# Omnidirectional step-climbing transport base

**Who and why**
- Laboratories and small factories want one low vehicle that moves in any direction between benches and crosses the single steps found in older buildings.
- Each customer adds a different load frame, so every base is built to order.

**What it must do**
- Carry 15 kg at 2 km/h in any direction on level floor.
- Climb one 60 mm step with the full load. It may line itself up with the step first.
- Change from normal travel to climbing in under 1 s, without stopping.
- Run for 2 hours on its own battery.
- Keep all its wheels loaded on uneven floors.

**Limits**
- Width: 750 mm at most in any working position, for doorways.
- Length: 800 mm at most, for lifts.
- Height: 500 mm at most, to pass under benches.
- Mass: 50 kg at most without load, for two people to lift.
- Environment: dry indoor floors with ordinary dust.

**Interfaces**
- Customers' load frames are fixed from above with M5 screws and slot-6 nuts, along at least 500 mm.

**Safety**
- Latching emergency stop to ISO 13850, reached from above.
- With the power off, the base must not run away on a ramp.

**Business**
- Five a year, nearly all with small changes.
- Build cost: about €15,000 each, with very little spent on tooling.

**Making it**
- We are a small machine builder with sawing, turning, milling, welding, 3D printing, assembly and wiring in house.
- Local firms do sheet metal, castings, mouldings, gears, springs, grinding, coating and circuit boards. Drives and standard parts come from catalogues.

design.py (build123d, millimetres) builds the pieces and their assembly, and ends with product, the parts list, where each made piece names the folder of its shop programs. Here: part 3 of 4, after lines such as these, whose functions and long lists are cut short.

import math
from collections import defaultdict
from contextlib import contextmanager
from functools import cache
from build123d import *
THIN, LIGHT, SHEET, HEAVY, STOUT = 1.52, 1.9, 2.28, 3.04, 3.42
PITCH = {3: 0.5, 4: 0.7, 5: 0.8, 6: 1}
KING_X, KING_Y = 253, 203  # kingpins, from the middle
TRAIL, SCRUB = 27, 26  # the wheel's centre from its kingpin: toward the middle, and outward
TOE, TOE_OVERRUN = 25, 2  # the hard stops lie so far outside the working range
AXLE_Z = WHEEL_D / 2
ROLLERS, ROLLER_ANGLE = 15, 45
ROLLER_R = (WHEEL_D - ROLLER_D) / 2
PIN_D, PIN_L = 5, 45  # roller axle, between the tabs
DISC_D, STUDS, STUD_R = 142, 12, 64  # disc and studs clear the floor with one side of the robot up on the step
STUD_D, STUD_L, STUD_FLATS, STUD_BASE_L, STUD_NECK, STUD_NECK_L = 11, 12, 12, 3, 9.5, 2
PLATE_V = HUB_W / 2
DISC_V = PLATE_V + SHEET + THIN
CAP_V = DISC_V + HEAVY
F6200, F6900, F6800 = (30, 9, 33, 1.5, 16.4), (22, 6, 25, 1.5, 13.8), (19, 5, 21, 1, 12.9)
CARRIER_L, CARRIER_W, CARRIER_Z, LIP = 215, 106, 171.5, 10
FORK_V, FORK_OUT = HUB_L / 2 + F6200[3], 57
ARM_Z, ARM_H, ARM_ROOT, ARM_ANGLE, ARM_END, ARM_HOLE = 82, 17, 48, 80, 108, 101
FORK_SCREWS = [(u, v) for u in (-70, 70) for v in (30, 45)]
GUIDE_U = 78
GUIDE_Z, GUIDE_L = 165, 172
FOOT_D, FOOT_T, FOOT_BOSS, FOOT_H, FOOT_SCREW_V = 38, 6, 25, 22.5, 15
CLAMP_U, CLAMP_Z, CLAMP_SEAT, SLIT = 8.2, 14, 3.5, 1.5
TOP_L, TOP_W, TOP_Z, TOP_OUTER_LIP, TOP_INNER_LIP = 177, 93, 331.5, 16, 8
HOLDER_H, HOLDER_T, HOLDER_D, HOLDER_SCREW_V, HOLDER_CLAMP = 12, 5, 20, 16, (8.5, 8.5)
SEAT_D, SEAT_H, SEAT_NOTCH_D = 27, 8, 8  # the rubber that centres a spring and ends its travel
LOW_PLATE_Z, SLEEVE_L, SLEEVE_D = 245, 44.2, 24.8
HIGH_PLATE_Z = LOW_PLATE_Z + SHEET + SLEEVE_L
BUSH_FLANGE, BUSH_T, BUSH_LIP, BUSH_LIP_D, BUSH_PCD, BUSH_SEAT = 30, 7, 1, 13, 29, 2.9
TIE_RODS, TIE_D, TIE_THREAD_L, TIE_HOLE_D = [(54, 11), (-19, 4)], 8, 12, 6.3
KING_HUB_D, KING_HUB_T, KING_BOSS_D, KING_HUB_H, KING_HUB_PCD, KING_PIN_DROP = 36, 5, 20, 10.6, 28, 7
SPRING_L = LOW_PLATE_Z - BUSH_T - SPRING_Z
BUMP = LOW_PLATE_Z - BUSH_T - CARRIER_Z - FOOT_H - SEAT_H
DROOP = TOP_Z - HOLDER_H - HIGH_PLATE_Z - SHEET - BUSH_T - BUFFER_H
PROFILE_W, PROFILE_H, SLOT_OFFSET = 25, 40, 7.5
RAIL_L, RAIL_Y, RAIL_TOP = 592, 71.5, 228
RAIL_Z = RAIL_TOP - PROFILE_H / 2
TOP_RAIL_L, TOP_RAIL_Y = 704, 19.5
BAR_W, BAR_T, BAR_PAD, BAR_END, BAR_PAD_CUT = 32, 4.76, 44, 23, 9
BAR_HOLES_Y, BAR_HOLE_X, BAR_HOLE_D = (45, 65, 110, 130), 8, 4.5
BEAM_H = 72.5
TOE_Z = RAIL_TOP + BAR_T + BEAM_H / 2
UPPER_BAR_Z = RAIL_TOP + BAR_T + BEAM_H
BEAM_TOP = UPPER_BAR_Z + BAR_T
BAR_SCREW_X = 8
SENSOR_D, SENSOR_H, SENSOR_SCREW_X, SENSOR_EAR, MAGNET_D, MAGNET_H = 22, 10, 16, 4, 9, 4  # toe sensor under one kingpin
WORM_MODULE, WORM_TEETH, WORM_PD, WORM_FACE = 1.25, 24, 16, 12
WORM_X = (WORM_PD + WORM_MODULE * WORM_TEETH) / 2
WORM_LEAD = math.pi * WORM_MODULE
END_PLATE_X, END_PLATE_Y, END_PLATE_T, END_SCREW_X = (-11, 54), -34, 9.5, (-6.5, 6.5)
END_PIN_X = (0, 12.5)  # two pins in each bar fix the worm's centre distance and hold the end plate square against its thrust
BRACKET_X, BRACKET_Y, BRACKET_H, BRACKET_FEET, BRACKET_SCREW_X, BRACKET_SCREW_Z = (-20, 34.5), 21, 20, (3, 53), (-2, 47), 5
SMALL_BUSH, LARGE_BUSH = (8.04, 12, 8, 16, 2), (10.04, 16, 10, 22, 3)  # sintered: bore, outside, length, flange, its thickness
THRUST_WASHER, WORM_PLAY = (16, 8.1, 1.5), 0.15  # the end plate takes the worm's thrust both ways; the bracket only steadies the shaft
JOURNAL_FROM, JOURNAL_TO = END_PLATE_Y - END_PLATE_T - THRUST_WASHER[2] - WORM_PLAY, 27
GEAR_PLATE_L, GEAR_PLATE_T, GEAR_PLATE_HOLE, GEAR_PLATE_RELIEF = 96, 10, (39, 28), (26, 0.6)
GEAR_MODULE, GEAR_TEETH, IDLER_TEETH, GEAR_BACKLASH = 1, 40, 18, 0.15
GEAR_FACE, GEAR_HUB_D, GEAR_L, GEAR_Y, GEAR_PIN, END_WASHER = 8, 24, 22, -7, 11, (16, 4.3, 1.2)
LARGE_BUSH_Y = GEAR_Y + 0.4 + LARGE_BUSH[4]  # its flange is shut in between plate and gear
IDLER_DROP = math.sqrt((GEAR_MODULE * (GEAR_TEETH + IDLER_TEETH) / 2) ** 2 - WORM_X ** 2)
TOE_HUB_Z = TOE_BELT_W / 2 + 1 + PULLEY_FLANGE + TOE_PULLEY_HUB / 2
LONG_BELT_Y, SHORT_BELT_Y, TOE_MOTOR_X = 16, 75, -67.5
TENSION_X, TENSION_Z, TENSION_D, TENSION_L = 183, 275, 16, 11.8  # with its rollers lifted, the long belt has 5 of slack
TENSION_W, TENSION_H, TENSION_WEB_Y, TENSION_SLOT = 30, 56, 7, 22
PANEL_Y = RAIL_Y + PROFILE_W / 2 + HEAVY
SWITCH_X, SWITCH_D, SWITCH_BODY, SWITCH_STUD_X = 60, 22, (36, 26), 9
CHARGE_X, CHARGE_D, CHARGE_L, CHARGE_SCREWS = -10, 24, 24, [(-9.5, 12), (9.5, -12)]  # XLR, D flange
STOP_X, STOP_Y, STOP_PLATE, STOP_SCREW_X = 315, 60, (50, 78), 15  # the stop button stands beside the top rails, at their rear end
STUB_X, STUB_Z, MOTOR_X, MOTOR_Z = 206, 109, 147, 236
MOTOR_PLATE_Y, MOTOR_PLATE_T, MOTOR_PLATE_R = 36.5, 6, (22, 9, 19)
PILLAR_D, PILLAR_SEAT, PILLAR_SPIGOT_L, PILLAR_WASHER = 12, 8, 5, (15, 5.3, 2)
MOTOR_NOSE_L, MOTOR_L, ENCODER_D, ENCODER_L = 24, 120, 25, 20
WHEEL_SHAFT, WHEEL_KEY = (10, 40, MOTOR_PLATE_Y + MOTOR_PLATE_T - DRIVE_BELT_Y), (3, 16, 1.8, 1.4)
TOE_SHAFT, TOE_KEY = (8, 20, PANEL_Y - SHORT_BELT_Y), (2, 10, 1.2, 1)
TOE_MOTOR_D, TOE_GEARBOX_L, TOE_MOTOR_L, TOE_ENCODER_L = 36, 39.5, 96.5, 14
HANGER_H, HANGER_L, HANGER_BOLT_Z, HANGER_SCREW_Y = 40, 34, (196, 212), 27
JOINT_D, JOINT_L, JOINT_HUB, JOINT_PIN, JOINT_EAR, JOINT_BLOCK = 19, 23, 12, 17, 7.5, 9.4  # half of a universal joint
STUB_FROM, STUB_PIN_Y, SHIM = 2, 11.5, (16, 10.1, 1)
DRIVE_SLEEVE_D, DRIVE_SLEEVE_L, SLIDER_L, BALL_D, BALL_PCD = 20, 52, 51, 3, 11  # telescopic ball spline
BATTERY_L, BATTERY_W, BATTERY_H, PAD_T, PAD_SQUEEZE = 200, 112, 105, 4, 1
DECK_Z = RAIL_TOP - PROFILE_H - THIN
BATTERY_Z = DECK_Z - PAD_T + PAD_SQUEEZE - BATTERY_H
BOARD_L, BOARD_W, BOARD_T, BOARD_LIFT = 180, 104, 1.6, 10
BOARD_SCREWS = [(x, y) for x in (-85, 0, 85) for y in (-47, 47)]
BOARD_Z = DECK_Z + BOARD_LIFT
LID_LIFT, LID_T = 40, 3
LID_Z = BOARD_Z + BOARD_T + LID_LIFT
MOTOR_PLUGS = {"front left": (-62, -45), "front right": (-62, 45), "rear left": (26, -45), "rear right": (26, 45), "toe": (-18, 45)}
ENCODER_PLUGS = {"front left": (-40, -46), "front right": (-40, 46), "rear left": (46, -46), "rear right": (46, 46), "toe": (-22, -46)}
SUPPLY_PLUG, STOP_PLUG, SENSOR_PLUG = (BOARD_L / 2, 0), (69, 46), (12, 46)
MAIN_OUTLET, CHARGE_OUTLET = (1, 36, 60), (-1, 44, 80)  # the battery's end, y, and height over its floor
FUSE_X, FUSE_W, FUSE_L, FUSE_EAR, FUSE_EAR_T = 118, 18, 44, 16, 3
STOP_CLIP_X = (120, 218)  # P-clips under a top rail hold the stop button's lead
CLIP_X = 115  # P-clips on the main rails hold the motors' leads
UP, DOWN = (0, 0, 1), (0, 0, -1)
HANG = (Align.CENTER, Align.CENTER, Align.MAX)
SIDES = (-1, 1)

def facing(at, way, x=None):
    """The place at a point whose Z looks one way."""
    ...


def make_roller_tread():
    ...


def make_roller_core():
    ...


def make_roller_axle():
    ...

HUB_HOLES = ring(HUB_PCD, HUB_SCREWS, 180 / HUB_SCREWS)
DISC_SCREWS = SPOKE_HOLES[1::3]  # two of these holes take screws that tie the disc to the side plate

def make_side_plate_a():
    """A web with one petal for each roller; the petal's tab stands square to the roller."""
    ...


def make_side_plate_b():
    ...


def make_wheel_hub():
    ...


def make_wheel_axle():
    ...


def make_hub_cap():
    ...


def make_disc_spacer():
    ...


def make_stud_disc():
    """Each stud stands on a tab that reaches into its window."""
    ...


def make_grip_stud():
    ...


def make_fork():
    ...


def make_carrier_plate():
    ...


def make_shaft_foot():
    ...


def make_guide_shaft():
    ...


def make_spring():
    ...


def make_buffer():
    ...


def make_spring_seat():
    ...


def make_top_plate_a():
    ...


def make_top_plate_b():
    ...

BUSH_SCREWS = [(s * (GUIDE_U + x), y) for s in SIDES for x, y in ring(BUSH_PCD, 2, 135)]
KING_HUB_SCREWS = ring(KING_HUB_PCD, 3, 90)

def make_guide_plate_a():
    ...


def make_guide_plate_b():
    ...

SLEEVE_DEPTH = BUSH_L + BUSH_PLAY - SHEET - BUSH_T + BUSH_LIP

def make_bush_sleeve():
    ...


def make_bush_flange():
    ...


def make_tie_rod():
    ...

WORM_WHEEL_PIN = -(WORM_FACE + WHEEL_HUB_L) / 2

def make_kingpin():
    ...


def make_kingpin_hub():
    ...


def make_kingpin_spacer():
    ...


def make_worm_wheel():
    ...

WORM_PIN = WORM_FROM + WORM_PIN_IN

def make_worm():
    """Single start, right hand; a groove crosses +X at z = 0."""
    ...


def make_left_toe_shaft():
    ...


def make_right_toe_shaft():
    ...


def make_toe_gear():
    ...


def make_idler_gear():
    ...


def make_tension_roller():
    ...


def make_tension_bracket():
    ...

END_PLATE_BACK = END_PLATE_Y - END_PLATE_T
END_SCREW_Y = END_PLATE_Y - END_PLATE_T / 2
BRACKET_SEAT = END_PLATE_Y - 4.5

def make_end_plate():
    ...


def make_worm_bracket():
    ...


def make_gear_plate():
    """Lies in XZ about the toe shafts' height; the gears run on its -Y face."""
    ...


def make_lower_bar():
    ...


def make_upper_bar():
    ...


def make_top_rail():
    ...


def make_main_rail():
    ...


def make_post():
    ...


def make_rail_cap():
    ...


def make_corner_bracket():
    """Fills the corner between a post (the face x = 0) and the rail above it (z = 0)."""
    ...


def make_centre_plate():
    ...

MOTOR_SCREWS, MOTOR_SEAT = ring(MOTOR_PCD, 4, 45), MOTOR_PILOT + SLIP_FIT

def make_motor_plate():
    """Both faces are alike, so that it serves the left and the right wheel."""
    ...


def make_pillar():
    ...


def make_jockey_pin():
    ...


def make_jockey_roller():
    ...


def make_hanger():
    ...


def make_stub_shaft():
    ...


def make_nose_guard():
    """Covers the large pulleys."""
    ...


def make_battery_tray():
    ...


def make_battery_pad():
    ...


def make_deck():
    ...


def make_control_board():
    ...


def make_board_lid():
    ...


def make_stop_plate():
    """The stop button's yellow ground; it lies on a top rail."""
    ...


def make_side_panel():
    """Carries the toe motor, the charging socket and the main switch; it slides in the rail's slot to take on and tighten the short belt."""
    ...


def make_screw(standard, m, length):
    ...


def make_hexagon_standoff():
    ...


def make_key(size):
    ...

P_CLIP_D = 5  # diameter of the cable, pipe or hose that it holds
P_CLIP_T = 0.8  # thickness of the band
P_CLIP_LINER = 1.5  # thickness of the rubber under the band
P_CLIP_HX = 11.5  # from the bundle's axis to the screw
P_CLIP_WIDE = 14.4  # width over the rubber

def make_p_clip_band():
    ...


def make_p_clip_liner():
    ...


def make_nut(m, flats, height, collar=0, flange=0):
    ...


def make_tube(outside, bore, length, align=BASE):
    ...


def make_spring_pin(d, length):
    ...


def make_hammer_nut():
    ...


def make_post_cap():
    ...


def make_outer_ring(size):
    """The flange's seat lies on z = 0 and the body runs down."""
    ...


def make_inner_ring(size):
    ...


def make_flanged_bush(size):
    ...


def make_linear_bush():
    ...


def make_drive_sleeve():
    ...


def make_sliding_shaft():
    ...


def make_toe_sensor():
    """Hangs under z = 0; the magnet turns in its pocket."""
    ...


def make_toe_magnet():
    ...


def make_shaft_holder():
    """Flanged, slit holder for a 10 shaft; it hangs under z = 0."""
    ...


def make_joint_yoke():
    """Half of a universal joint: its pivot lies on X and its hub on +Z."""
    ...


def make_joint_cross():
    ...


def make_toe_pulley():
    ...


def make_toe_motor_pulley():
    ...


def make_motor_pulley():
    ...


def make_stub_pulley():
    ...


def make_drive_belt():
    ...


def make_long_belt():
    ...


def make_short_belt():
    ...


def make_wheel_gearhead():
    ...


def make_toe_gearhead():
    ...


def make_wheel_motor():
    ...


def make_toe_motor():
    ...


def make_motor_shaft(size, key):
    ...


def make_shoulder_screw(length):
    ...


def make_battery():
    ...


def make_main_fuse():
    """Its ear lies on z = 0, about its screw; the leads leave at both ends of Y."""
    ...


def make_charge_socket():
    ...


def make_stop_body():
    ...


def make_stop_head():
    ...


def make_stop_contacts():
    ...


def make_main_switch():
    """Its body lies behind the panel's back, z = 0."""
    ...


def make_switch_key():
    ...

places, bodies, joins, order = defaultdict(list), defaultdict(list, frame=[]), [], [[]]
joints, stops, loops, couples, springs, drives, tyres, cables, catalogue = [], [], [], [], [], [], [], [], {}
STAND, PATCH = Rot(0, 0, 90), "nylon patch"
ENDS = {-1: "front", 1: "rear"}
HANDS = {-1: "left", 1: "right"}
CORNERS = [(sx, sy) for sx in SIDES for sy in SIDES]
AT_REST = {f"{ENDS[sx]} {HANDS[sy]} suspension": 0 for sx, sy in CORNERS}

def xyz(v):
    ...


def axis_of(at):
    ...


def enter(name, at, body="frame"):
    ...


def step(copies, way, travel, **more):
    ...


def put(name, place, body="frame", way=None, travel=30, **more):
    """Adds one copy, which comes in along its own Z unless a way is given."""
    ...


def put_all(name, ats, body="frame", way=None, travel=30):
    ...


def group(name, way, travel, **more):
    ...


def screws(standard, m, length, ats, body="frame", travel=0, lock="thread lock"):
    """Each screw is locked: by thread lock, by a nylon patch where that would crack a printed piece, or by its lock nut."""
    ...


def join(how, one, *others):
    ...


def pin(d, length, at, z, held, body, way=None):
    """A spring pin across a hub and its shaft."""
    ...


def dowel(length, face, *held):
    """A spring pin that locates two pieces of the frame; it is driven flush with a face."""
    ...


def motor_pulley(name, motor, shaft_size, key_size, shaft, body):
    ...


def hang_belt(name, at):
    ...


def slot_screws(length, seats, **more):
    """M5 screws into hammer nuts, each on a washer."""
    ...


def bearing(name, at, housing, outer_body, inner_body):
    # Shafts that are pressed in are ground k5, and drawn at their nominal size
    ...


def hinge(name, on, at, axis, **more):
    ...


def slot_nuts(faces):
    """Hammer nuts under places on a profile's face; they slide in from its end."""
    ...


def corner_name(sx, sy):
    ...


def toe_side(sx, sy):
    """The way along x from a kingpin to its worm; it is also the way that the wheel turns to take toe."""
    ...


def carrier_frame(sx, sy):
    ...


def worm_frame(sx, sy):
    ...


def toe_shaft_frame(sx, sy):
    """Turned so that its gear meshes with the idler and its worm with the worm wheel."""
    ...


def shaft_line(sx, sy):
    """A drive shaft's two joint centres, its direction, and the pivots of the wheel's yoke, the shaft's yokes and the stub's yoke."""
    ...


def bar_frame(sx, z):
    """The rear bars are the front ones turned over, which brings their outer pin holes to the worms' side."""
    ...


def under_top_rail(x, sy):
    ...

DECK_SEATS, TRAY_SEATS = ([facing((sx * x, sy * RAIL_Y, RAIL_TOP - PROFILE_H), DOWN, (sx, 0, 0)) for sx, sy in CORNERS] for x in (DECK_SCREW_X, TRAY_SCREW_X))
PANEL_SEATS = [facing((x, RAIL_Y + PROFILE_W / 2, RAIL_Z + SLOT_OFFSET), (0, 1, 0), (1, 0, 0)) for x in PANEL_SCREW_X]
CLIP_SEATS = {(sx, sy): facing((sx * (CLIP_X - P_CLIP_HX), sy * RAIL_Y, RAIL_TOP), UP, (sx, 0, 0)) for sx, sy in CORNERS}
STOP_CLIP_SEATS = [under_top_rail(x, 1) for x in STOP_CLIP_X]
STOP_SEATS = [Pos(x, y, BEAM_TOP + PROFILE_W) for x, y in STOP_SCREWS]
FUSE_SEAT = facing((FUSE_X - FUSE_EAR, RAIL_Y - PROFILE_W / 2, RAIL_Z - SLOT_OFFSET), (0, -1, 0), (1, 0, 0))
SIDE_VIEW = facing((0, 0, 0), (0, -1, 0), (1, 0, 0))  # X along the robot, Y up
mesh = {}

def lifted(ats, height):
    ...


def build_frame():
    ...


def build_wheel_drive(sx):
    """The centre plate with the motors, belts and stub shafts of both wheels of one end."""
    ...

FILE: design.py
def build_beam(sx):
    """The lower bar with the gear plate and both toe shafts."""
    middle, x = Pos(sx * KING_X, 0, TOE_Z), sx * KING_X
    idler_body = ENDS[sx] + " idler"
    with group(f"{ENDS[sx]} lower bar", UP, 60):
        plate = put("Gear plate", middle)
        for j in SIDES:
            inserts = put_all("Insert M4", [middle * facing((i * BAR_SCREW_X, 0, j * BEAM_H / 2), (0, 0, j)) for i in SIDES], travel=8)
            join("press", plate, *inserts)  # knurled, and melted in
        join("press", plate, *put_all("Large bush", [middle * facing((i * WORM_X, LARGE_BUSH_Y, 0), (0, -1, 0)) for i in SIDES], travel=10))
        axle = middle * facing((0, -GEAR_PLATE_T / 2, -IDLER_DROP), (0, -1, 0), UP)
        put("Nut M5", middle * facing((0, GEAR_PLATE_T / 2 - 6, -IDLER_DROP), (0, 1, 0), (1, 0, 0)), travel=8)
        put("Washer M5", axle)
        idler = put("Idler gear", axle * Pos(0, 0, 1.1), idler_body)
        put("Shoulder screw 6x10 with nylon patch", axle * Pos(0, 0, 1))
        mesh[sx, "lower bar"] = put("Lower bar", bar_frame(sx, RAIL_TOP), way=DOWN)
        screws("ISO4762", 4, 10, [facing((x + i * BAR_SCREW_X, 0, RAIL_TOP), DOWN) for i in SIDES], lock=PATCH)
    top = RAIL_TOP + BAR_T
    screws("ISO4762", 5, 55, [Pos(x, j * RAIL_Y, top) for j in SIDES])
    hangers = [(x + i * BAR_SCREW_X, j * HANGER_SCREW_Y) for i in SIDES for j in SIDES]
    screws("ISO4762", 5, 16, [Pos(u, v, top) for u, v in hangers], lock=None)
    put_all("Lock nut M5", [facing((u, v, RAIL_TOP - HEAVY), DOWN) for u, v in hangers], travel=9)
    hinge(idler_body, "frame", axle.position, (0, 1, 0))
    gears = {}
    for sy in SIDES:
        body, line = corner_name(sx, sy) + " worm", toe_shaft_frame(sx, sy)
        seat = facing((line.position.X, GEAR_Y, TOE_Z), (0, -1, 0), Plane(line).x_dir)
        gears[sy] = put("Toe gear", seat, body)
        shaft = put(f"{HANDS[sy].capitalize()} toe shaft", line, body, travel=45)
        pin(3, 24, seat, GEAR_PIN, [gears[sy], shaft], body)
        if sy > 0:
            put("End washer", seat * Pos(0, 0, GEAR_L), body)
            screws("ISO4762", 4, 6, [seat * Pos(0, 0, GEAR_L + END_WASHER[2])], body)
        hinge(body, "frame", line.position, (0, 1, 0))
        mesh[body] = shaft
    couples.append({"follows": idler_body, "drive": corner_name(sx, 1) + " worm", "ratio": -GEAR_TEETH / IDLER_TEETH, "between": [idler, gears[1]]})
    couples.append({"follows": corner_name(sx, -1) + " worm", "drive": idler_body, "ratio": -IDLER_TEETH / GEAR_TEETH, "between": [gears[-1], idler]})


def toe_pulley(sx, y):
    body, at = corner_name(sx, 1) + " worm", toe_shaft_frame(sx, 1) * Pos(0, 0, y)
    return enter("Toe pulley", at, body), at, body


def build_toe_drive():
    """Zero toe is set by the teeth: one of the long belt moves the rear pair 1 degree, one of a gear the left wheel 0.4."""
    long, short = [toe_pulley(sx, LONG_BELT_Y) for sx in SIDES], toe_pulley(-1, SHORT_BELT_Y)
    with group("long belt", (0, 1, 0), KING_Y + JOURNAL_TO):  # both pulleys slide on to their shafts with the belt already round them
        step([copy for copy, *_ in long], (0, 1, 0), 30)
        long_belt = hang_belt("Long belt", SIDE_VIEW * Pos(0, 0, -LONG_BELT_Y))
    step(short[:1], (0, 1, 0), KING_Y + JOURNAL_TO)
    for copy, at, body in (*long, short):
        pin(3, 18, at, TOE_HUB_Z, [copy, mesh[body]], body)
    with group("side panel", (0, 1, 0), 60):
        put("Side panel", SIDE_VIEW * Pos(0, 0, -PANEL_Y))
        motor = facing((TOE_MOTOR_X, PANEL_Y, TOE_Z), (0, -1, 0), UP)
        unit = [enter("Toe gearhead", motor), enter("Toe motor", motor), enter("Toe motor shaft", motor, "toe motor")]
        step(unit, (0, 1, 0), 30)
        screws("ISO7380", 3, 8, [motor * Pos(u, v, HEAVY) for u, v in MOTOR_SCREWS])
        driver = motor_pulley("Toe motor pulley", motor, TOE_SHAFT, TOE_KEY, unit[2], "toe motor")
        socket, switch = (facing((u, y, TOE_Z), (0, 1, 0), (1, 0, 0)) for u, y in ((CHARGE_X, PANEL_Y), (SWITCH_X, PANEL_Y - HEAVY)))
        put("Charging socket", socket)
        screws("ISO7380", 3, 8, [socket * Pos(u, v, 2) for u, v in CHARGE_SCREWS])
        isolator = [enter("Main switch", switch), enter("Main switch key", switch, "main switch")]
        step(isolator, (0, -1, 0), 40)
        put("Main switch nut", switch * Pos(0, 0, HEAVY), travel=35)
    p_clips([CLIP_SEATS[-1, 1]])  # closed on its leads before the short belt covers its screw
    short_belt = hang_belt("Short belt", SIDE_VIEW * Pos(0, 0, -SHORT_BELT_Y))
    screws("ISO4762", 5, 8, lifted(PANEL_SEATS, HEAVY))
    hinge("main switch", "frame", switch.position, (0, 1, 0), range=[0, 90], holds_by=isolator)  # its detents are inside the unit
    hinge("toe motor", "frame", motor.position, (0, 1, 0), range=[-TOE_OVERRUN * WORM_TEETH, (TOE + TOE_OVERRUN) * WORM_TEETH], after=AT_REST)
    couples.insert(0, {"follows": "front right worm", "drive": "toe motor", "between": [short[0], driver], "belt": short_belt})
    couples.insert(1, {"follows": "rear right worm", "drive": "front right worm", "between": [long[1][0], long[0][0]], "belt": long_belt})
    drives.append({"joint": "toe motor", "by": [unit[0], unit[2]], "rated": 1.4, "peak": 2.8, "speed": 900})


def fasten_end_plate(sx, sy, bar, z, way):
    seat = lambda x: facing((sx * KING_X + x, sy * (KING_Y + END_SCREW_Y), z), way)
    for x in END_PIN_X:
        dowel(12, seat(toe_side(sx, sy) * x), bar, mesh[corner_name(sx, sy), "end plate"])
    screws("ISO4762", 4, 12, [seat(x) for x in END_SCREW_X])


def build_swivel(sx, sy):
    """The worm unit at one end of a beam, and the guide plates that turn with its kingpin."""
    name, hand, out = corner_name(sx, sy), sx * sy, (0, sy, 0)
    body, worm_body = name + " swivel", name + " worm"
    unit, local, line = worm_frame(sx, sy), carrier_frame(sx, sy), toe_shaft_frame(sx, sy)
    king = local * Pos(hand * TRAIL, -SCRUB)
    plate_name = "Guide plate " + ("A" if hand > 0 else "B")
    put("Thrust washer", line * Pos(0, 0, KING_Y + END_PLATE_BACK - THRUST_WASHER[2]), travel=80)
    with group(name + " end plate", out, 80):
        end = put("End plate", unit)
        join("press", end, put("Small bush", unit * facing((WORM_X, END_PLATE_Y, 0), (0, 1, 0)), travel=8))
    mesh[name, "end plate"] = end
    fasten_end_plate(sx, sy, mesh[sx, "lower bar"], RAIL_TOP, DOWN)
    low = bearing("Small flanged bearing", king * Pos(0, 0, RAIL_TOP + BAR_T), mesh[sx, "lower bar"], "frame", body)

    def guide_plate(z):
        plate = put(plate_name, local * Pos(0, 0, z), body)
        hub = put("Kingpin hub", king * Pos(0, 0, z), body, DOWN)
        screws("ISO7380", 4, 8, [king * Pos(u, v, z + SHEET) for u, v in KING_HUB_SCREWS], body)
        return plate, hub

    def bush_flanges(z, way):
        flanges = put_all("Bush flange", [local * facing((s * GUIDE_U, 0, z), way, (1, 0, 0)) for s in SIDES], body)
        screws("ISO4762", 4, 5, [local * facing((hand * u, v, z + way[2] * BUSH_SEAT), way) for u, v in BUSH_SCREWS], body)
        return flanges

    def on_guides(piece, z, **more):
        return put_all(piece, [local * Pos(s * GUIDE_U, 0, z) for s in SIDES], body, **more)

    inward = -Plane(local).x_dir * hand
    with group(name + " lower guide", UP, 7, path=[xyz((0, 0, 7)), xyz((0, 120 * sy, 0))]):
        low_plate, hub = guide_plate(LOW_PLATE_Z)
        flanges = bush_flanges(LOW_PLATE_Z, DOWN)
        mesh[name, "seats"] = on_guides("Spring seat", LOW_PLATE_Z - BUSH_T - SEAT_H, way=DOWN)
        for flange, seat in zip(flanges, mesh[name, "seats"]):
            join("glue", seat, flange)
        kingpin = mesh[name, "kingpin"] = put("Kingpin", king, body)
        pin(3, 20, king, LOW_PLATE_Z - KING_PIN_DROP, [hub, kingpin], body, way=inward)
        wheel = put("Worm wheel", king * Pos(0, 0, TOE_Z), body, travel=170)
        pin(3, 20, king, TOE_Z + WORM_WHEEL_PIN, [wheel, kingpin], body, way=inward)
    seat = line * Pos(0, 0, KING_Y)
    worm = put("Worm", seat, worm_body, travel=60, lead=WORM_LEAD, at=xyz(seat.position))
    pin(3, 12, seat, WORM_PIN, [worm, mesh[worm_body]], worm_body)
    with group(name + " worm bracket", out, 8, path=[xyz((0, 8 * sy, 0)), xyz((0, 0, 170))]):
        bracket = put("Worm bracket", unit)
        join("press", bracket, put("Small bush", unit * facing((WORM_X, BRACKET_Y, 0), (0, -1, 0)), travel=8))
    screws("ISO4762", 4, 10, [unit * facing((BRACKET_SCREW_X[0], BRACKET_SEAT, s * BRACKET_SCREW_Z), (0, -1, 0)) for s in SIDES], travel=40)
    put_all("Nut M4", [unit * facing((BRACKET_SCREW_X[0], END_PLATE_Y + LIGHT, s * BRACKET_SCREW_Z), (0, 1, 0), (1, 0, 0)) for s in SIDES], travel=5)
    screws("ISO7380", 4, 10, [unit * facing((BRACKET_SCREW_X[1], END_PLATE_Y + LIGHT, s * BRACKET_SCREW_Z), (0, 1, 0)) for s in SIDES])
    on_guides("Linear bush", LOW_PLATE_Z - BUSH_T + BUSH_LIP)
    on_guides("Bush sleeve", LOW_PLATE_Z + SHEET)
    on_guides("Linear bush", HIGH_PLATE_Z - SLEEVE_DEPTH)
    put_all("Tie rod", [local * Pos(hand * u, v, LOW_PLATE_Z + SHEET) for u, v in TIE_RODS], body)
    put_all("Flange nut M6", [local * facing((hand * u, v, LOW_PLATE_Z), DOWN, (0, 1, 0)) for u, v in TIE_RODS], body, travel=12)
    with group(name + " upper guide", UP, 140):
        hub = guide_plate(HIGH_PLATE_Z)[1]
        flanges = bush_flanges(HIGH_PLATE_Z + SHEET, UP)
        mesh[name, "high buffers"] = on_guides("Buffer", HIGH_PLATE_Z + SHEET + BUSH_T)
        for flange, buffer in zip(flanges, mesh[name, "high buffers"]):
            join("glue", buffer, flange)
    put_all("Flange nut M6", [local * facing((hand * u, v, HIGH_PLATE_Z + SHEET), UP, (0, 1, 0)) for u, v in TIE_RODS], body, travel=12)
    pin(3, 20, king, HIGH_PLATE_Z - KING_PIN_DROP, [hub, kingpin], body, way=inward)
    put("Kingpin spacer", king * Pos(0, 0, HIGH_PLATE_Z + SHEET), body, travel=130)
    join("press", kingpin, low[1])  # drawn in by a screw in its end
    if (sx, sy) == (1, 1):
        put("Toe magnet", king * facing((0, 0, RAIL_TOP), DOWN, (1, 0, 0)), body, travel=10)
        put("Toe sensor", Pos(KING_X, KING_Y, RAIL_TOP), way=DOWN)
        screws("ISO7380", 3, 8, [facing((KING_X + s * SENSOR_SCREW_X, KING_Y, RAIL_TOP - SENSOR_EAR), DOWN) for s in SIDES])
    travel = [-TOE - TOE_OVERRUN, TOE_OVERRUN]
    hinge(name + " toe", "frame", (sx * KING_X, sy * KING_Y, TOE_Z), (0, 0, toe_side(sx, sy)), moves=body, range=travel, after=AT_REST)
    stops.append({"joint": name + " toe", "at": travel[sy < 0], "between": [low_plate, end]})
    couples.append({"follows": name + " toe", "drive": worm_body, "ratio": -1 / WORM_TEETH, "between": [wheel, worm]})


def p_clips(seats, turn=0):
    for seat in seats:
        at = seat * Rot(0, 0, turn) * Pos(P_CLIP_HX, 0) * Rot(0, 0, 180)
        step([enter(name, at) for name in ("P-clip band", "P-clip liner")], axis_of(at), 20)
    slot_screws(8, lifted(seats, 2 * P_CLIP_T + 0.2))


def close_beams():
    tension = [under_top_rail(sx * TENSION_X + i * BAR_SCREW_X, 1) for sx in SIDES for i in SIDES]
    beam = [under_top_rail(sx * (KING_X + i * BAR_SCREW_X), sy) for i in SIDES for sx, sy in CORNERS]
    with group("top frame", UP, 170):
        rails = put_all("Top rail", [Pos(0, sy * TOP_RAIL_Y, BEAM_TOP + PROFILE_W / 2) for sy in SIDES])
        slot_nuts(sorted(tension + beam + STOP_CLIP_SEATS + STOP_SEATS, key=lambda at: abs(at.position.X)))
        put_all("Tension bracket", [Pos(sx * TENSION_X, 0, 0) for sx in SIDES], way=DOWN)
        slot_screws(8, lifted(tension, LIGHT))
        for sx in SIDES:
            body, axle = ENDS[sx] + " tension roller", facing((sx * TENSION_X, TENSION_WEB_Y + LIGHT, TENSION_Z), (0, 1, 0))
            put("Washer M5", axle)
            put("Tension roller", axle * Pos(0, 0, 1.1), body)
            put("Shoulder screw 6x12", axle * Pos(0, 0, 1))
            put("Lock nut M5", axle * Pos(0, 0, -LIGHT) * Rot(180, 0, 0), travel=10)
            hinge(body, "frame", axle.position, (0, 1, 0))
        p_clips(STOP_CLIP_SEATS, -90)
        for sx in SIDES:
            with group(f"{ENDS[sx]} upper bar", DOWN, 30):
                mesh[sx, "upper bar"] = put("Upper bar", bar_frame(sx, UPPER_BAR_Z), way=DOWN)
                for sy in SIDES:
                    name, seat = corner_name(sx, sy), facing((sx * KING_X, sy * KING_Y, UPPER_BAR_Z), DOWN)
                    rings = bearing("Small flanged bearing", seat, mesh[sx, "upper bar"], "frame", name + " swivel")
                    join("glue", rings[1], mesh[name, "kingpin"])  # retaining compound
            for sy, rail in zip(SIDES, rails):
                dowel(18, under_top_rail(sx * KING_X, sy) * Pos(0, 0, BAR_T), mesh[sx, "upper bar"], rail)
        screws("ISO4762", 5, 10, lifted(beam, BAR_T))
    for sx in SIDES:
        for sy in SIDES:
            fasten_end_plate(sx, sy, mesh[sx, "upper bar"], BEAM_TOP, UP)
        screws("ISO4762", 4, 10, [Pos(sx * KING_X + i * BAR_SCREW_X, 0, BEAM_TOP) for i in SIDES], travel=35, lock=PATCH)


def build_wheel(name, at, hand):
    body, out = name + " wheel", axis_of(at)
    plate_name, treads = "Side plate " + ("A" if hand > 0 else "B"), []
    hub = put("Wheel hub", at, body)
    axle = put("Wheel axle", at, body, -out, 90)
    pin(4, 30, at, 0, [hub, axle], body)
    for side in (at, at * Rot(0, 180, 0)):
        put(plate_name, side, body, travel=40)
    for k in range(ROLLERS):
        spoke = at * Rot(0, 0, 90 + 360 * k / ROLLERS)
        seat, roller = spoke * Pos(ROLLER_R, 0, 0) * Rot(-hand * ROLLER_ANGLE, 0, 0), f"{name} roller {k + 1}"
        with group(roller, Plane(spoke).x_dir, 25):
            pair = put("Roller core", seat, roller), put("Roller tread", seat, roller, travel=50)  # one piece as moulded
            put("Roller axle", seat, body, travel=50)
        for turn in (0, 180):
            screws("ISO4762", 3, 8, [seat * Rot(turn, 0, 0) * Pos(0, 0, PIN_L / 2 + SHEET)], body)
        join("overmould", pair[1], pair[0])
        hinge(roller, body, seat.position, axis_of(seat))
        treads.append(pair[1])
    for side in (at, at * Rot(0, 180, 0)):  # the leading pair climbs on its outer studs, the trailing pair on its inner ones
        put("Disc spacer", side * Pos(0, 0, PLATE_V + SHEET), body)
        put("Stud disc", side * Pos(0, 0, DISC_V), body)
        screws("ISO7380", 4, 8, [side * Pos(hand * x, y, CAP_V) for x, y in DISC_SCREWS], body)
        studs = [side * Rot(0, 0, 360 * k / STUDS) * Pos(STUD_R, 0, CAP_V) * Rot(0, 0, 30) for k in range(STUDS)]
        put_all("Grip stud", studs, body)
        screws("ISO10642", 4, 16, lifted(studs, STUD_L), body)
        cap = side * Pos(0, 0, CAP_V)
        put("Hub cap", cap, body)
        screws("ISO10642", 3, 16, [cap * Pos(x, y, SHEET) for x, y in HUB_HOLES], body)
    tyres.append([body, *treads])
    return axle

def build_corner(sx, sy):
    """The drive shaft, and the carrier with its wheel, springs and top plate."""
    name, hand, local = corner_name(sx, sy), sx * sy, carrier_frame(sx, sy)
    carrier, wheel, swivel = name + " carrier", name + " wheel", name + " swivel"
    sleeve_body, slider_body = name + " drive sleeve", name + " sliding shaft"
    inner, outer, way, wheel_pivot, shaft_pivot, stub_pivot = shaft_line(sx, sy)
    at, out = local * Pos(0, 0, AXLE_Z) * Rot(-90, 0, 0), Plane(local).y_dir

    def universal_joint(centre, first, second, cross_body):
        """The second yoke slides on to a spigot of the ball spline."""
        yokes = [facing(centre, hub, pivot) for hub, pivot, _ in (first, second)]
        copies = [enter("Joint yoke", yoke, half[2]) for yoke, half in zip(yokes, (first, second))]
        copies.append(enter("Joint cross", facing(centre, first[1].cross(second[1]), first[1]), cross_body))
        step(copies, -second[0], 15)
        return yokes, copies

    with group(name + " drive shaft", (0, sy, 0), 40, path=[xyz((0, 14 * sy, 0)), xyz(way * 40)]):
        sleeve = enter("Drive sleeve", facing(inner + way * JOINT_L, way, shaft_pivot), sleeve_body)
        slider = enter("Sliding shaft", facing(outer - way * JOINT_L, -way, shaft_pivot), slider_body)
        step([sleeve, slider], UP, 30)
        near_yokes, near = universal_joint(inner, ((0, -sy, 0), stub_pivot, name + " stub"), (way, shaft_pivot, sleeve_body), name + " inner cross")
        pin(4, 18, near_yokes[1], JOINT_PIN, [sleeve, near[1]], sleeve_body)
        yokes, far = universal_joint(outer, (out, wheel_pivot, wheel), (-way, shaft_pivot, slider_body), name + " outer cross")
        pin(4, 18, yokes[1], JOINT_PIN, [slider, far[1]], slider_body)
    pin(4, 18, near_yokes[0], JOINT_PIN, [mesh[name, "stub"], near[0]], name + " stub")
    pushed_in = {copy: xyz(way * -18.5) for copy in [*far, *bodies[slider_body]]}
    with group(name + " carrier", DOWN, 200, aside=pushed_in):
        axle = build_wheel(name, at, hand)
        for s in SIDES:
            side = local * Rot(0, 0, 90 * (1 - s))
            with group(f"{name} {'outer' if s > 0 else 'inner'} fork", Plane(side).y_dir, 45):  # pressed on by the bearing's inner ring
                fork = put("Fork", side, carrier)
                rings = bearing("Wheel bearing", side * facing((0, FORK_V, AXLE_Z), (0, -1, 0)), fork, carrier, wheel)
                if sx < 0 and s * sy < 0:  # one arm of each front wheel carries a spare screw
                    arm = side * facing((-ARM_HOLE, FORK_OUT, ARM_Z + ARM_H / 2), (0, 1, 0), (1, 0, 0))
                    screws("ISO7380", 4, 12, lifted([arm], STOUT / 2), carrier, lock=None)
                    put("Lock nut M4", arm * Rot(180, 0, 0) * Pos(0, 0, STOUT / 2), carrier, travel=12)
            join("press", rings[1], axle)
        with group(name + " carrier plate", UP, 30):
            put("Carrier plate", local, carrier)
            feet = [local * Rot(0, 0, 90 * (1 - s)) * Pos(GUIDE_U, 0, CARRIER_Z) for s in SIDES]
            clamps, shafts = [], []
            for k, foot in enumerate(feet, 1):
                with group(f"{name} guide shaft {k}", UP, 35):  # the slit is drawn shut before the flange is screwed down
                    clamps.append(put("Shaft foot", foot, carrier))
                    shafts.append(put("Guide shaft", foot * Pos(0, 0, GUIDE_Z - CARRIER_Z), carrier, travel=35))
                    screws("ISO4762", 4, 12, [foot * facing((CLAMP_U, CLAMP_SEAT, CLAMP_Z), (0, 1, 0))], carrier)
            screws("ISO4762", 4, 8, [foot * facing((0, s * FOOT_SCREW_V, -SHEET), DOWN) for foot in feet for s in SIDES], carrier)
        screws("ISO7380", 3, 12, [local * Pos(u, s * v, CARRIER_Z) for u, v in FORK_SCREWS for s in SIDES], carrier)
        coils = put_all("Spring", lifted(feet, FOOT_T), carrier, travel=170)
    pin(4, 18, yokes[0], JOINT_PIN, [axle, far[0]], wheel, way=wheel_pivot * -hand)
    with group(name + " top plate", UP, 100):
        put("Top plate " + ("A" if hand > 0 else "B"), local, carrier)
        seats = [local * Pos(s * GUIDE_U, 0, TOP_Z) for s in SIDES]
        holders = put_all("Shaft holder", seats, carrier, DOWN)
        ears = [seat * Pos(0, s * HOLDER_SCREW_V) for seat in seats for s in SIDES]
        screws("ISO7380", 4, 12, lifted(ears, LIGHT), carrier, lock=None)
        put_all("Lock nut M4", [ear * facing((0, 0, -HOLDER_T), DOWN, (1, 0, 0)) for ear in ears], carrier, travel=12)
        screws("ISO4762", 3, 12, [seat * facing((HOLDER_CLAMP[0], -7, -HOLDER_CLAMP[1]), (0, -1, 0)) for seat in seats], carrier, 30)
    for foot, clamp, holder, shaft, coil in zip(feet, clamps, holders, shafts, coils):
        join("clamp", shaft, clamp, holder)
        springs.append({"copy": coil, "from": [carrier, xyz((foot * Pos(0, 0, FOOT_T)).position)], "to": [swivel, xyz((foot * Pos(0, 0, FOOT_T + SPRING_L)).position)]})
    joints.append({"name": name + " suspension", "type": "slide", "on": swivel, "moves": carrier, "at": xyz((feet[0] * Pos(0, 0, TOE_Z - CARRIER_Z)).position), "axis": UP, "range": [-DROOP, BUMP]})
    stops.append({"joint": name + " suspension", "at": BUMP, "between": [clamps[0], mesh[name, "seats"][0]]})
    stops.append({"joint": name + " suspension", "at": -DROOP, "between": [holders[0], mesh[name, "high buffers"][0]]})
    hinge(wheel, carrier, at.position, out * sy, after=AT_REST)
    hinge(name + " inner cross", name + " stub", inner, stub_pivot)
    hinge(sleeve_body, name + " inner cross", inner, shaft_pivot)
    joints.append({"name": slider_body, "type": "slide", "on": sleeve_body, "moves": slider_body, "at": xyz(inner + way * (JOINT_L + DRIVE_SLEEVE_L - 8)), "axis": xyz(way)})
    hinge(name + " outer cross", slider_body, outer, shaft_pivot)
    for s in SIDES:  # the cross's two trunnions in the wheel's yoke
        loops.append({"between": [name + " outer cross", wheel], "at": xyz(outer + wheel_pivot * s * (JOINT_D / 2 - 2)), "axis": xyz(wheel_pivot)})


def build_electrics():
    with group("deck", DOWN, 150):
        deck = put("Deck", Pos(0, 0, DECK_Z))
        join("press", deck, *put_all("Standoff", [Pos(x, y, DECK_Z) for x, y in BOARD_SCREWS], way=DOWN))
        put("Control board", Pos(0, 0, BOARD_Z))
        put_all("Hexagon standoff", [Pos(x, y, BOARD_Z + BOARD_T) for x, y in BOARD_SCREWS], travel=7)
        put("Board lid", Pos(0, 0, LID_Z))
        screws("ISO7380", 3, 8, [Pos(x, y, LID_Z + LID_T) for x, y in BOARD_SCREWS], lock=PATCH)
        join("glue", put("Battery pad", Pos(0, 0, DECK_Z - PAD_T), way=DOWN), deck)
    slot_screws(8, lifted(DECK_SEATS, THIN))
    with group("battery", DOWN, 120):
        put("Battery tray", Pos(0, 0, 0))
        put("Battery", Pos(0, 0, BATTERY_Z), travel=115)
    screws("ISO4762", 5, 8, lifted(TRAY_SEATS, 2 * THIN))
    p_clips([seat for corner, seat in CLIP_SEATS.items() if corner != (-1, 1)])
    with group("stop", UP, 60):
        put("Stop plate", Pos(0, 0, BEAM_TOP + PROFILE_W))
        stop = Pos(STOP_X, STOP_Y, BEAM_TOP + PROFILE_W + HEAVY)
        button = [enter("Stop button body", stop), enter("Stop button head", stop, "stop button")]
        step([*button, enter("Stop button contacts", stop)], UP, 40)
        put("Stop button nut", stop * Pos(0, 0, -HEAVY - 4), way=DOWN, travel=35)
    screws("ISO4762", 5, 8, lifted(STOP_SEATS, HEAVY))
    joints.append({"name": "stop button", "type": "slide", "on": "frame", "moves": "stop button", "at": xyz(stop.position), "axis": DOWN, "range": [0, 4], "holds_by": button})  # it latches inside the unit


def cable(d, finish, *points):
    cables.append({"d": d, "finish": finish + " plastic", "through": [["frame", xyz(p), xyz(Vector(way).normalized())] for p, way in points]})


def through_clip(sx, sy, across, up):
    """Two points of a lead that runs inward through a corner's clip, off its middle."""
    return [((sx * (CLIP_X + across), sy * (RAIL_Y + s * (P_CLIP_WIDE / 2 + 1)), RAIL_TOP + P_CLIP_T + P_CLIP_LINER + P_CLIP_D / 2 + up), (0, -sy, 0)) for s in (1, -1)]


def lay_cables():
    plug_z, high = BOARD_Z + BOARD_T, RAIL_TOP + 8
    back = MOTOR_PLATE_Y + MOTOR_PLATE_T + MOTOR_L

    def under_lid(sx, sy, lane, plug):
        """From a corner's clip, past the lid's standoff, to a plug."""
        return [((sx * (BOARD_L / 2 - 2), sy * (40 - 2.2 * lane), LID_Z - 6), (-sx, 0, 0)), ((*plug, plug_z), DOWN)]

    for sx, sy in CORNERS:
        name, out, inward = corner_name(sx, sy), (0, sy, 0), (0, -sy, 0)
        px, py = MOTOR_PLUGS[name]
        for k, colour in enumerate(("red", "black")):  # the slack is coiled behind the motor
            coil = [((sx * (MOTOR_X - 6 + u), sy * (back + 24 + 2 * k), MOTOR_Z + v), (-sx * v, 0, u)) for u, v in ((0, -16), (16, 0), (0, 16))]
            cable(2, colour, ((sx * (MOTOR_X - 15.5), sy * back, MOTOR_Z - 3 + 4 * k), out), *coil, ((sx * (CLIP_X + 2.2 * k - 1.1), sy * back, MOTOR_Z), inward),
                  *through_clip(sx, sy, 2.2 * k - 1.1, -0.8), *under_lid(sx, sy, k, (px + 5 * k - 2.5, py)))
        cable(1, "grey", ((sx * MOTOR_X, sy * (back + 10), MOTOR_Z + ENCODER_D / 2), UP), ((sx * (MOTOR_X - 14), sy * (back + 10), MOTOR_Z + 20), (-sx, 0, 0)),
              ((sx * CLIP_X, sy * (back - 20), high + 8), inward), *through_clip(sx, sy, 0, 0.7), *under_lid(sx, sy, 2, ENCODER_PLUGS[name]))
    back = PANEL_Y + TOE_MOTOR_L + TOE_ENCODER_L
    leads = (1.5, "red", MOTOR_PLUGS["toe"], (-1.3, 1.1)), (1.5, "black", MOTOR_PLUGS["toe"], (1.3, 1.1)), (1, "grey", ENCODER_PLUGS["toe"], (0, 1.9))
    for k, (d, colour, (px, py), place) in enumerate(leads):
        cable(d, colour, ((TOE_MOTOR_X, back, TOE_Z - 4 * k), (0, 1, 0)), ((TOE_MOTOR_X - 18, back + 10, TOE_Z - 4 * k), (-1, 0, 0)), ((-106, back - 20, 254 - 2 * k), (0, -1, 0)),
              *through_clip(-1, 1, *place), *under_lid(-1, 1, 3 + k, (px + (4 * k - 2) * (k < 2), py)))

    # The toe sensor's ribbon is tied to the spare holes of the lower bar, and then lies in the rail's outer slot
    slot = (RAIL_Y + PROFILE_W / 2 - 3, RAIL_Z - SLOT_OFFSET)
    cable(1, "grey", ((KING_X, KING_Y - SENSOR_D / 2, RAIL_TOP - 7), (0, -1, 0)), *(((KING_X - BAR_HOLE_X, y, RAIL_TOP - 1), (0, -1, 0)) for y in BAR_HOLES_Y[:1:-1]),
          ((KING_X - 20, slot[0] + 8, slot[1]), (-1, -1, 0)), *(((x, *slot), (-1, 0, 0)) for x in (KING_X - 45, MOTOR_X)), ((CLIP_X + 8, slot[0] + 10, slot[1]), (-1, 1, 0)),
          ((CLIP_X, slot[0] + 16, RAIL_TOP - 6), UP), *through_clip(1, 1, 0, 1.9), *under_lid(1, 1, 3, SENSOR_PLUG))

    # Main leads, 6 mm2, with ring lugs on the switch; all keep to the right of the long belt, or below it
    end, y, z = MAIN_OUTLET
    outlet, fuse = Vector(end * (BATTERY_L / 2 + 4), y, BATTERY_Z + z), (FUSE_SEAT * Pos(FUSE_EAR, 0, FUSE_W / 2)).position
    studs, inlet = [Vector(SWITCH_X + s * (SWITCH_STUD_X + 3), PANEL_Y - HEAVY - SWITCH_BODY[1] - 8, TOE_Z) for s in SIDES], Vector(*SUPPLY_PLUG, plug_z + 4)
    cable(4.3, "red", (outlet + (0, 4, 0), (1, 0, 0)), ((fuse.X + 3, fuse.Y - 6, outlet.Z + 17), UP), (fuse - (0, 0, FUSE_L / 2), UP))
    cable(4.3, "red", (fuse + (0, 0, FUSE_L / 2), UP), ((fuse.X - 24, fuse.Y, TOE_Z), (-1, 0, 0)), (studs[1], (-1, 0, 0)))
    cable(4.3, "red", (studs[0], (-1, 0, 0)), ((SWITCH_X - 30, 39, TOE_Z - 12), (0, -0.9, -1)), ((SWITCH_X - 12, 28, LID_Z + 6), (1, 0, 0)), ((BOARD_L / 2, 26, LID_Z + 6), (1, -0.3, 0)),
          ((FUSE_X + 4, 8, RAIL_TOP - 6), (0, -0.4, -1)), (inlet + (12, -3.6, 0), (-1, 0, 0)), (inlet + (0, -3.6, 0), (-1, 0, 0)))
    cable(4.3, "black", (outlet + (0, -4, 0), (1, 0, 0)), ((FUSE_X + 10, 14, DECK_Z - 16), (0, -0.4, 1)), (inlet + (12, 3.6, 0), (-1, 0, 0)), (inlet + (0, 3.6, 0), (-1, 0, 0)))

    # Charging lead, two cores
    end, y, z = CHARGE_OUTLET
    cable(4, "black", ((end * (BATTERY_L / 2 + 4), y, BATTERY_Z + z), (-1, 0, 0)), ((-FUSE_X - 4, y - 5, DECK_Z - 6), UP), ((-FUSE_X, y - 12, RAIL_TOP - 5), UP),
          *(((x, y - 12, LID_Z + 6), (1, 0, 0)) for x in (-BOARD_L / 2, CHARGE_X - 30)), ((CHARGE_X, PANEL_Y - CHARGE_L, TOE_Z), (0, 1, 0)))

    # Stop button's lead, four cores
    y, z = TOP_RAIL_Y + P_CLIP_HX, BEAM_TOP - P_CLIP_T - P_CLIP_LINER - P_CLIP_D / 2
    cable(4.8, "yellow", ((STOP_X, STOP_Y, BEAM_TOP + PROFILE_W + HEAVY - 34), DOWN), ((STOP_X - 22, y + 16, z - 23), (-1, -0.4, 0)), ((KING_X, y + 3, z - 9), (-1, -0.1, 0.2)),
          *(((x + s * (P_CLIP_WIDE / 2 + 1), y, z), (-1, 0, 0)) for x in STOP_CLIP_X[::-1] for s in (1, -1)), ((92, y + 4, z - 21), DOWN), ((106, y + 1, LID_Z + 14), DOWN),
          ((BOARD_L / 2 - 2, y + 3, LID_Z - 9), (-1, 0.3, -0.4)), ((*STOP_PLUG, plug_z), DOWN))


def build():
    build_frame()
    for sx in SIDES:
        build_wheel_drive(sx)
        build_beam(sx)
    build_toe_drive()
    for corner in CORNERS:
        build_swivel(*corner)
    close_beams()
    for corner in CORNERS:
        build_corner(*corner)
    build_electrics()
    lay_cables()


def copies(name, piece):
    return [at * piece for at in places[name]]


def made(name, material, finish, **more):
    return {name: {"folder": name.lower().replace(" ", "_"), "material": material, "finish": finish, **more}}


def bought(name, finish, grams, material="steel", **more):
    return {"bought": name, "finish": finish, "material": material, "grams": grams, **more}


def thread(male, d, start, end, pitch=None):
    return {"male": male, "d": d, "pitch": pitch or PITCH[d], "from": start, "to": end}


if __name__ == "__main__":
    build()
    assembly = Compound(children=[
        *copies("Main rail", make_main_rail()),  # Main rail
        *copies("Hammer nut", make_hammer_nut()),  # Hammer nut
        *copies("Main fuse", make_main_fuse()),  # Main fuse
        *copies("Post", make_post()),  # Post
        *copies("Washer M5", make_tube(10, 5.3, 1)),  # Washer M5
        *copies("Corner bracket", make_corner_bracket()),  # Corner bracket
        *copies("Post cap", make_post_cap()),  # Post cap
        *copies("Rail cap", make_rail_cap()),  # Rail cap
        *copies("Centre plate", make_centre_plate()),  # Centre plate
        *copies("Hanger", make_hanger()),  # Hanger
        *copies("Lock nut M5", make_nut(5, 8, 4.7, collar=1.5)),  # Lock nut M5
        *copies("Stub bearing outer ring", make_outer_ring(F6800)),  # Stub bearing outer ring
        *copies("Stub bearing inner ring", make_inner_ring(F6800)),  # Stub bearing inner ring
        *copies("Shim", make_tube(*SHIM)),  # Shim
        *copies("Stub shaft", make_stub_shaft()),  # Stub shaft
        *copies("Stub pulley", make_stub_pulley()),  # Stub pulley
        *copies("Pillar", make_pillar()),  # Pillar
        *copies("Motor plate", make_motor_plate()),  # Motor plate
        *copies("Thick washer", make_tube(*PILLAR_WASHER)),  # Thick washer
        *copies("Small flanged bearing outer ring", make_outer_ring(F6900)),  # Small flanged bearing outer ring
        *copies("Small flanged bearing inner ring", make_inner_ring(F6900)),  # Small flanged bearing inner ring
        *copies("Wheel gearhead", make_wheel_gearhead()),  # Wheel gearhead
        *copies("Wheel motor", make_wheel_motor()),  # Wheel motor
        *copies("Wheel motor shaft", make_motor_shaft(WHEEL_SHAFT, WHEEL_KEY)),  # Wheel motor shaft
        *copies("Motor pulley", make_motor_pulley()),  # Motor pulley
        *copies("Jockey pin", make_jockey_pin()),  # Jockey pin
        *copies("Jockey roller", make_jockey_roller()),  # Jockey roller
        *copies("Drive belt", make_drive_belt()),  # Drive belt
        *copies("Nose guard", make_nose_guard()),  # Nose guard
        *copies("Gear plate", make_gear_plate()),  # Gear plate
        *copies("Insert M4", make_tube(5, 4, 6, HANG)),  # Insert M4
        *copies("Large bush", make_flanged_bush(LARGE_BUSH)),  # Large bush
        *copies("Nut M5", make_nut(5, 8, 4.7)),  # Nut M5
        *copies("Idler gear", make_idler_gear()),  # Idler gear
        *copies("Shoulder screw 6x10 with nylon patch", make_shoulder_screw(10)),  # Shoulder screw 6x10 with nylon patch
        *copies("Lower bar", make_lower_bar()),  # Lower bar
        *copies("Toe gear", make_toe_gear()),  # Toe gear
        *copies("Left toe shaft", make_left_toe_shaft()),  # Left toe shaft
        *copies("Right toe shaft", make_right_toe_shaft()),  # Right toe shaft
        *copies("End washer", make_tube(*END_WASHER)),  # End washer
        *copies("Toe pulley", make_toe_pulley()),  # Toe pulley
        *copies("Side panel", make_side_panel()),  # Side panel
        *copies("Toe gearhead", make_toe_gearhead()),  # Toe gearhead
        *copies("Toe motor", make_toe_motor()),  # Toe motor
        *copies("Toe motor shaft", make_motor_shaft(TOE_SHAFT, TOE_KEY)),  # Toe motor shaft
        *copies("Toe motor pulley", make_toe_motor_pulley()),  # Toe motor pulley
        *copies("Stop button body", make_stop_body()),  # Stop button body
        *copies("Stop button head", make_stop_head()),  # Stop button head
        *copies("Stop button nut", make_tube(20, 16, 4)),  # Stop button nut
        *copies("Stop button contacts", make_stop_contacts()),  # Stop button contacts
        *copies("Main switch", make_main_switch()),  # Main switch
        *copies("Main switch nut", make_tube(SWITCH_D + 5, SWITCH_D, 4)),  # Main switch nut
        *copies("Main switch key", make_switch_key()),  # Main switch key
        *copies("Charging socket", make_charge_socket()),  # Charging socket
        *copies("Long belt", make_long_belt()),  # Long belt
        *copies("Short belt", make_short_belt()),  # Short belt
        *copies("Thrust washer", make_tube(*THRUST_WASHER)),  # Thrust washer
        *copies("End plate", make_end_plate()),  # End plate
        *copies("Small bush", make_flanged_bush(SMALL_BUSH)),  # Small bush
        *copies("Guide plate A", make_guide_plate_a()),  # Guide plate A
        *copies("Kingpin hub", make_kingpin_hub()),  # Kingpin hub
        *copies("Bush flange", make_bush_flange()),  # Bush flange
        *copies("Linear bush", make_linear_bush()),  # Linear bush
        *copies("Spring seat", make_spring_seat()),  # Spring seat
        *copies("Kingpin", make_kingpin()),  # Kingpin
        *copies("Worm wheel", make_worm_wheel()),  # Worm wheel
        *copies("Worm", make_worm()),  # Worm
        *copies("Worm bracket", make_worm_bracket()),  # Worm bracket
        *copies("Nut M4", make_nut(4, 7, 3.2)),  # Nut M4
        *copies("Bush sleeve", make_bush_sleeve()),  # Bush sleeve
        *copies("Tie rod", make_tie_rod()),  # Tie rod
        *copies("Flange nut M6", make_nut(6, 10, 6, flange=14.2)),  # Flange nut M6
        *copies("Buffer", make_buffer()),  # Buffer
        *copies("Kingpin spacer", make_kingpin_spacer()),  # Kingpin spacer
        *copies("Toe magnet", make_toe_magnet()),  # Toe magnet
        *copies("Toe sensor", make_toe_sensor()),  # Toe sensor
        *copies("Guide plate B", make_guide_plate_b()),  # Guide plate B
        *copies("Top rail", make_top_rail()),  # Top rail
        *copies("Tension bracket", make_tension_bracket()),  # Tension bracket
        *copies("Upper bar", make_upper_bar()),  # Upper bar
        *copies("Tension roller", make_tension_roller()),  # Tension roller
        *copies("Shoulder screw 6x12", make_shoulder_screw(12)),  # Shoulder screw 6x12
        *copies("Joint yoke", make_joint_yoke()),  # Joint yoke
        *copies("Joint cross", make_joint_cross()),  # Joint cross
        *copies("Drive sleeve", make_drive_sleeve()),  # Drive sleeve
        *copies("Sliding shaft", make_sliding_shaft()),  # Sliding shaft
        *copies("Wheel hub", make_wheel_hub()),  # Wheel hub
        *copies("Wheel axle", make_wheel_axle()),  # Wheel axle
        *copies("Side plate A", make_side_plate_a()),  # Side plate A
        *copies("Roller core", make_roller_core()),  # Roller core
        *copies("Roller tread", make_roller_tread()),  # Roller tread
        *copies("Roller axle", make_roller_axle()),  # Roller axle
        *copies("Disc spacer", make_disc_spacer()),  # Disc spacer
        *copies("Stud disc", make_stud_disc()),  # Stud disc
        *copies("Grip stud", make_grip_stud()),  # Grip stud
        *copies("Hub cap", make_hub_cap()),  # Hub cap
        *copies("Wheel bearing outer ring", make_outer_ring(F6200)),  # Wheel bearing outer ring
        *copies("Wheel bearing inner ring", make_inner_ring(F6200)),  # Wheel bearing inner ring
        *copies("Fork", make_fork()),  # Fork
        *copies("Carrier plate", make_carrier_plate()),  # Carrier plate
        *copies("Shaft foot", make_shaft_foot()),  # Shaft foot
        *copies("Guide shaft", make_guide_shaft()),  # Guide shaft
        *copies("Spring", make_spring()),  # Spring
        *copies("Top plate A", make_top_plate_a()),  # Top plate A
        *copies("Shaft holder", make_shaft_holder()),  # Shaft holder
        *copies("Lock nut M4", make_nut(4, 7, 3.2, collar=1.8)),  # Lock nut M4
        *copies("Side plate B", make_side_plate_b()),  # Side plate B
        *copies("Top plate B", make_top_plate_b()),  # Top plate B
        *copies("Deck", make_deck()),  # Deck
        *copies("Standoff", make_tube(4.2, 3, BOARD_LIFT)),  # Standoff
        *copies("Control board", make_control_board()),  # Control board
        *copies("Hexagon standoff", make_hexagon_standoff()),  # Hexagon standoff
        *copies("Board lid", make_board_lid()),  # Board lid
        *copies("Stop plate", make_stop_plate()),  # Stop plate
        *copies("Battery pad", make_battery_pad()),  # Battery pad
        *copies("Battery tray", make_battery_tray()),  # Battery tray
        *copies("Battery", make_battery()),  # Battery
        *copies("P-clip band", make_p_clip_band()),  # P-clip band
        *copies("P-clip liner", make_p_clip_liner()),  # P-clip liner
        *copies("Button screw M3x12 with thread lock", make_screw("ISO7380", 3, 12)),  # Button screw M3x12 with thread lock
        *copies("Button screw M3x8 with thread lock", make_screw("ISO7380", 3, 8)),  # Button screw M3x8 with thread lock
        *copies("Button screw M3x8 with nylon patch", make_screw("ISO7380", 3, 8)),  # Button screw M3x8 with nylon patch
        *copies("Button screw M4x10 with thread lock", make_screw("ISO7380", 4, 10)),  # Button screw M4x10 with thread lock
        *copies("Button screw M4x12", make_screw("ISO7380", 4, 12)),  # Button screw M4x12
        *copies("Button screw M4x8 with thread lock", make_screw("ISO7380", 4, 8)),  # Button screw M4x8 with thread lock
        *copies("Cap screw M3x12 with thread lock", make_screw("ISO4762", 3, 12)),  # Cap screw M3x12 with thread lock
        *copies("Cap screw M3x8 with thread lock", make_screw("ISO4762", 3, 8)),  # Cap screw M3x8 with thread lock
        *copies("Cap screw M4x10 with nylon patch", make_screw("ISO4762", 4, 10)),  # Cap screw M4x10 with nylon patch
        *copies("Cap screw M4x10 with thread lock", make_screw("ISO4762", 4, 10)),  # Cap screw M4x10 with thread lock
        *copies("Cap screw M4x12 with thread lock", make_screw("ISO4762", 4, 12)),  # Cap screw M4x12 with thread lock
        *copies("Cap screw M4x5 with thread lock", make_screw("ISO4762", 4, 5)),  # Cap screw M4x5 with thread lock
        *copies("Cap screw M4x6 with thread lock", make_screw("ISO4762", 4, 6)),  # Cap screw M4x6 with thread lock
        *copies("Cap screw M4x8 with thread lock", make_screw("ISO4762", 4, 8)),  # Cap screw M4x8 with thread lock
        *copies("Cap screw M5x10 with thread lock", make_screw("ISO4762", 5, 10)),  # Cap screw M5x10 with thread lock
        *copies("Cap screw M5x12 with nylon patch", make_screw("ISO4762", 5, 12)),  # Cap screw M5x12 with nylon patch
        *copies("Cap screw M5x16", make_screw("ISO4762", 5, 16)),  # Cap screw M5x16
        *copies("Cap screw M5x16 with thread lock", make_screw("ISO4762", 5, 16)),  # Cap screw M5x16 with thread lock
        *copies("Cap screw M5x100", make_screw("ISO4762", 5, 100)),  # Cap screw M5x100
        *copies("Cap screw M5x25", make_screw("ISO4762", 5, 25)),  # Cap screw M5x25
        *copies("Cap screw M5x55 with thread lock", make_screw("ISO4762", 5, 55)),  # Cap screw M5x55 with thread lock
        *copies("Cap screw M5x8 with thread lock", make_screw("ISO4762", 5, 8)),  # Cap screw M5x8 with thread lock
        *copies("Cap screw M5x8 with nylon patch", make_screw("ISO4762", 5, 8)),  # Cap screw M5x8 with nylon patch
        *copies("Countersunk screw M3x16 with thread lock", make_screw("ISO10642", 3, 16)),  # Countersunk screw M3x16 with thread lock
        *copies("Countersunk screw M4x16 with nylon patch", make_screw("ISO10642", 4, 16)),  # Countersunk screw M4x16 with nylon patch
        *copies("Countersunk screw M4x16 with thread lock", make_screw("ISO10642", 4, 16)),  # Countersunk screw M4x16 with thread lock
        *copies("Countersunk screw M5x16 with nylon patch", make_screw("ISO10642", 5, 16)),  # Countersunk screw M5x16 with nylon patch
        *copies("Key 2x10", make_key(TOE_KEY)),  # Key 2x10
        *copies("Key 3x16", make_key(WHEEL_KEY)),  # Key 3x16
        *copies("Set screw M4x5 with thread lock", make_screw("ISO4026", 4, 5)),  # Set screw M4x5 with thread lock
        *copies("Spring pin 3x12", make_spring_pin(3, 12)),  # Spring pin 3x12
        *copies("Spring pin 3x18", make_spring_pin(3, 18)),  # Spring pin 3x18
        *copies("Spring pin 3x20", make_spring_pin(3, 20)),  # Spring pin 3x20
        *copies("Spring pin 3x24", make_spring_pin(3, 24)),  # Spring pin 3x24
        *copies("Spring pin 4x18", make_spring_pin(4, 18)),  # Spring pin 4x18
        *copies("Spring pin 4x24", make_spring_pin(4, 24)),  # Spring pin 4x24
        *copies("Spring pin 4x30", make_spring_pin(4, 30)),  # Spring pin 4x30
    ])

    GREY, BLUE = "#8b8d8b paint", "#1f40b4 plastic"
    WHEEL_MOTOR = "planetary gear motor 35 mm, 24 V 90 W, brushed and suppressed, 31 to 1, 222 rpm, 2.23 N m, heavy-duty gearhead for 12 N m short-time, encoder"
    TOE_MOTOR = "DC gear motor 24 V 30 W, brushed and suppressed, with 36 mm planetary gearbox and encoder, 150 rpm, 1.4 N m"
    STOP_BUTTON = "emergency stop switch for a 16 mm panel hole, mushroom head 30, turn to release, 2 NC, 30 V 3 A"
    MAIN_SWITCH = "battery isolator switch with key, for a 22 mm panel hole, M6 studs, 32 V 100 A"
    SPLINE = "telescopic ball spline shaft 10, sealed and greased, stroke 25, 25 N m, ends 10 with cross holes"
    JOINT = "universal joint, single, bore 10, 19 x 46, 40 degrees"
    CLIP = "P-clip 5 mm, band 12 wide, rubber-lined steel, M5"
    MOTOR_THREADS = [thread(False, 3, [x, y, 0], [x, y, -7]) for x, y in MOTOR_SCREWS]
    pieces = {}
    for material, finish, names in (
            ("structural steel S355", GREY, ["Fork", "Carrier plate", "Guide plate A", "Guide plate B", "Worm bracket", "Hanger"]),
            ("structural steel S355", "zinc steel", ["Side plate A", "Side plate B"]),
            ("steel DC01", GREY, ["Top plate A", "Top plate B", "Tension bracket", "Battery tray", "Deck", "Side panel"]),
            ("steel DC01", "yellow paint", ["Stop plate"]),
            ("stainless steel 304", "stainless steel", ["Stud disc", "Disc spacer", "Lower bar"]),
            ("alloy steel 42CrMo4", "blackened steel", ["Upper bar"]),
            ("stainless steel 303", "stainless steel", ["Roller axle", "Grip stud", "Bush sleeve", "Kingpin hub", "Kingpin spacer", "Jockey pin"]),
            ("hardened shaft steel", "steel", ["Guide shaft"]),
            ("alloy steel 42CrMo4", "steel", ["Kingpin", "Wheel axle", "Stub shaft", "Left toe shaft", "Right toe shaft"]),
            ("steel C45", "steel", ["Worm"]),
            ("steel C45", "blackened steel", ["Toe gear"]),
            ("phosphor bronze", "bronze", ["Worm wheel", "Idler gear"]),
            ("brass C360", "brass", ["Roller core"]),
            ("aluminium 6061-T6", "aluminium", ["Wheel hub", "Hub cap", "Shaft foot", "End plate", "Centre plate", "Motor plate", "Pillar", "Bush flange"]),
            ("aluminium 6063-T6", "aluminium", ["Top rail", "Main rail", "Post"]),
            ("acetal (POM)", "black plastic", ["Tension roller", "Jockey roller"]),
            ("PC", "clear", ["Board lid"]),
            ("PETG", BLUE, ["Gear plate", "Corner bracket"]),
            ("PETG", "#e9e2d4 plastic", ["Nose guard"]),
            ("PETG", "grey plastic", ["Rail cap"]),
            ("TPU", "#0c7ab2 plastic", ["Roller tread"]),
            ("rubber NBR", "grey rubber", ["Buffer", "Spring seat"]),
            ("foam", "black foam", ["Battery pad"]),
            ("spring steel", "zinc steel", ["Spring"]),
            ("FR4", "green plastic", ["Control board"])):
        for name in names:
            pieces |= made(name, material, finish)
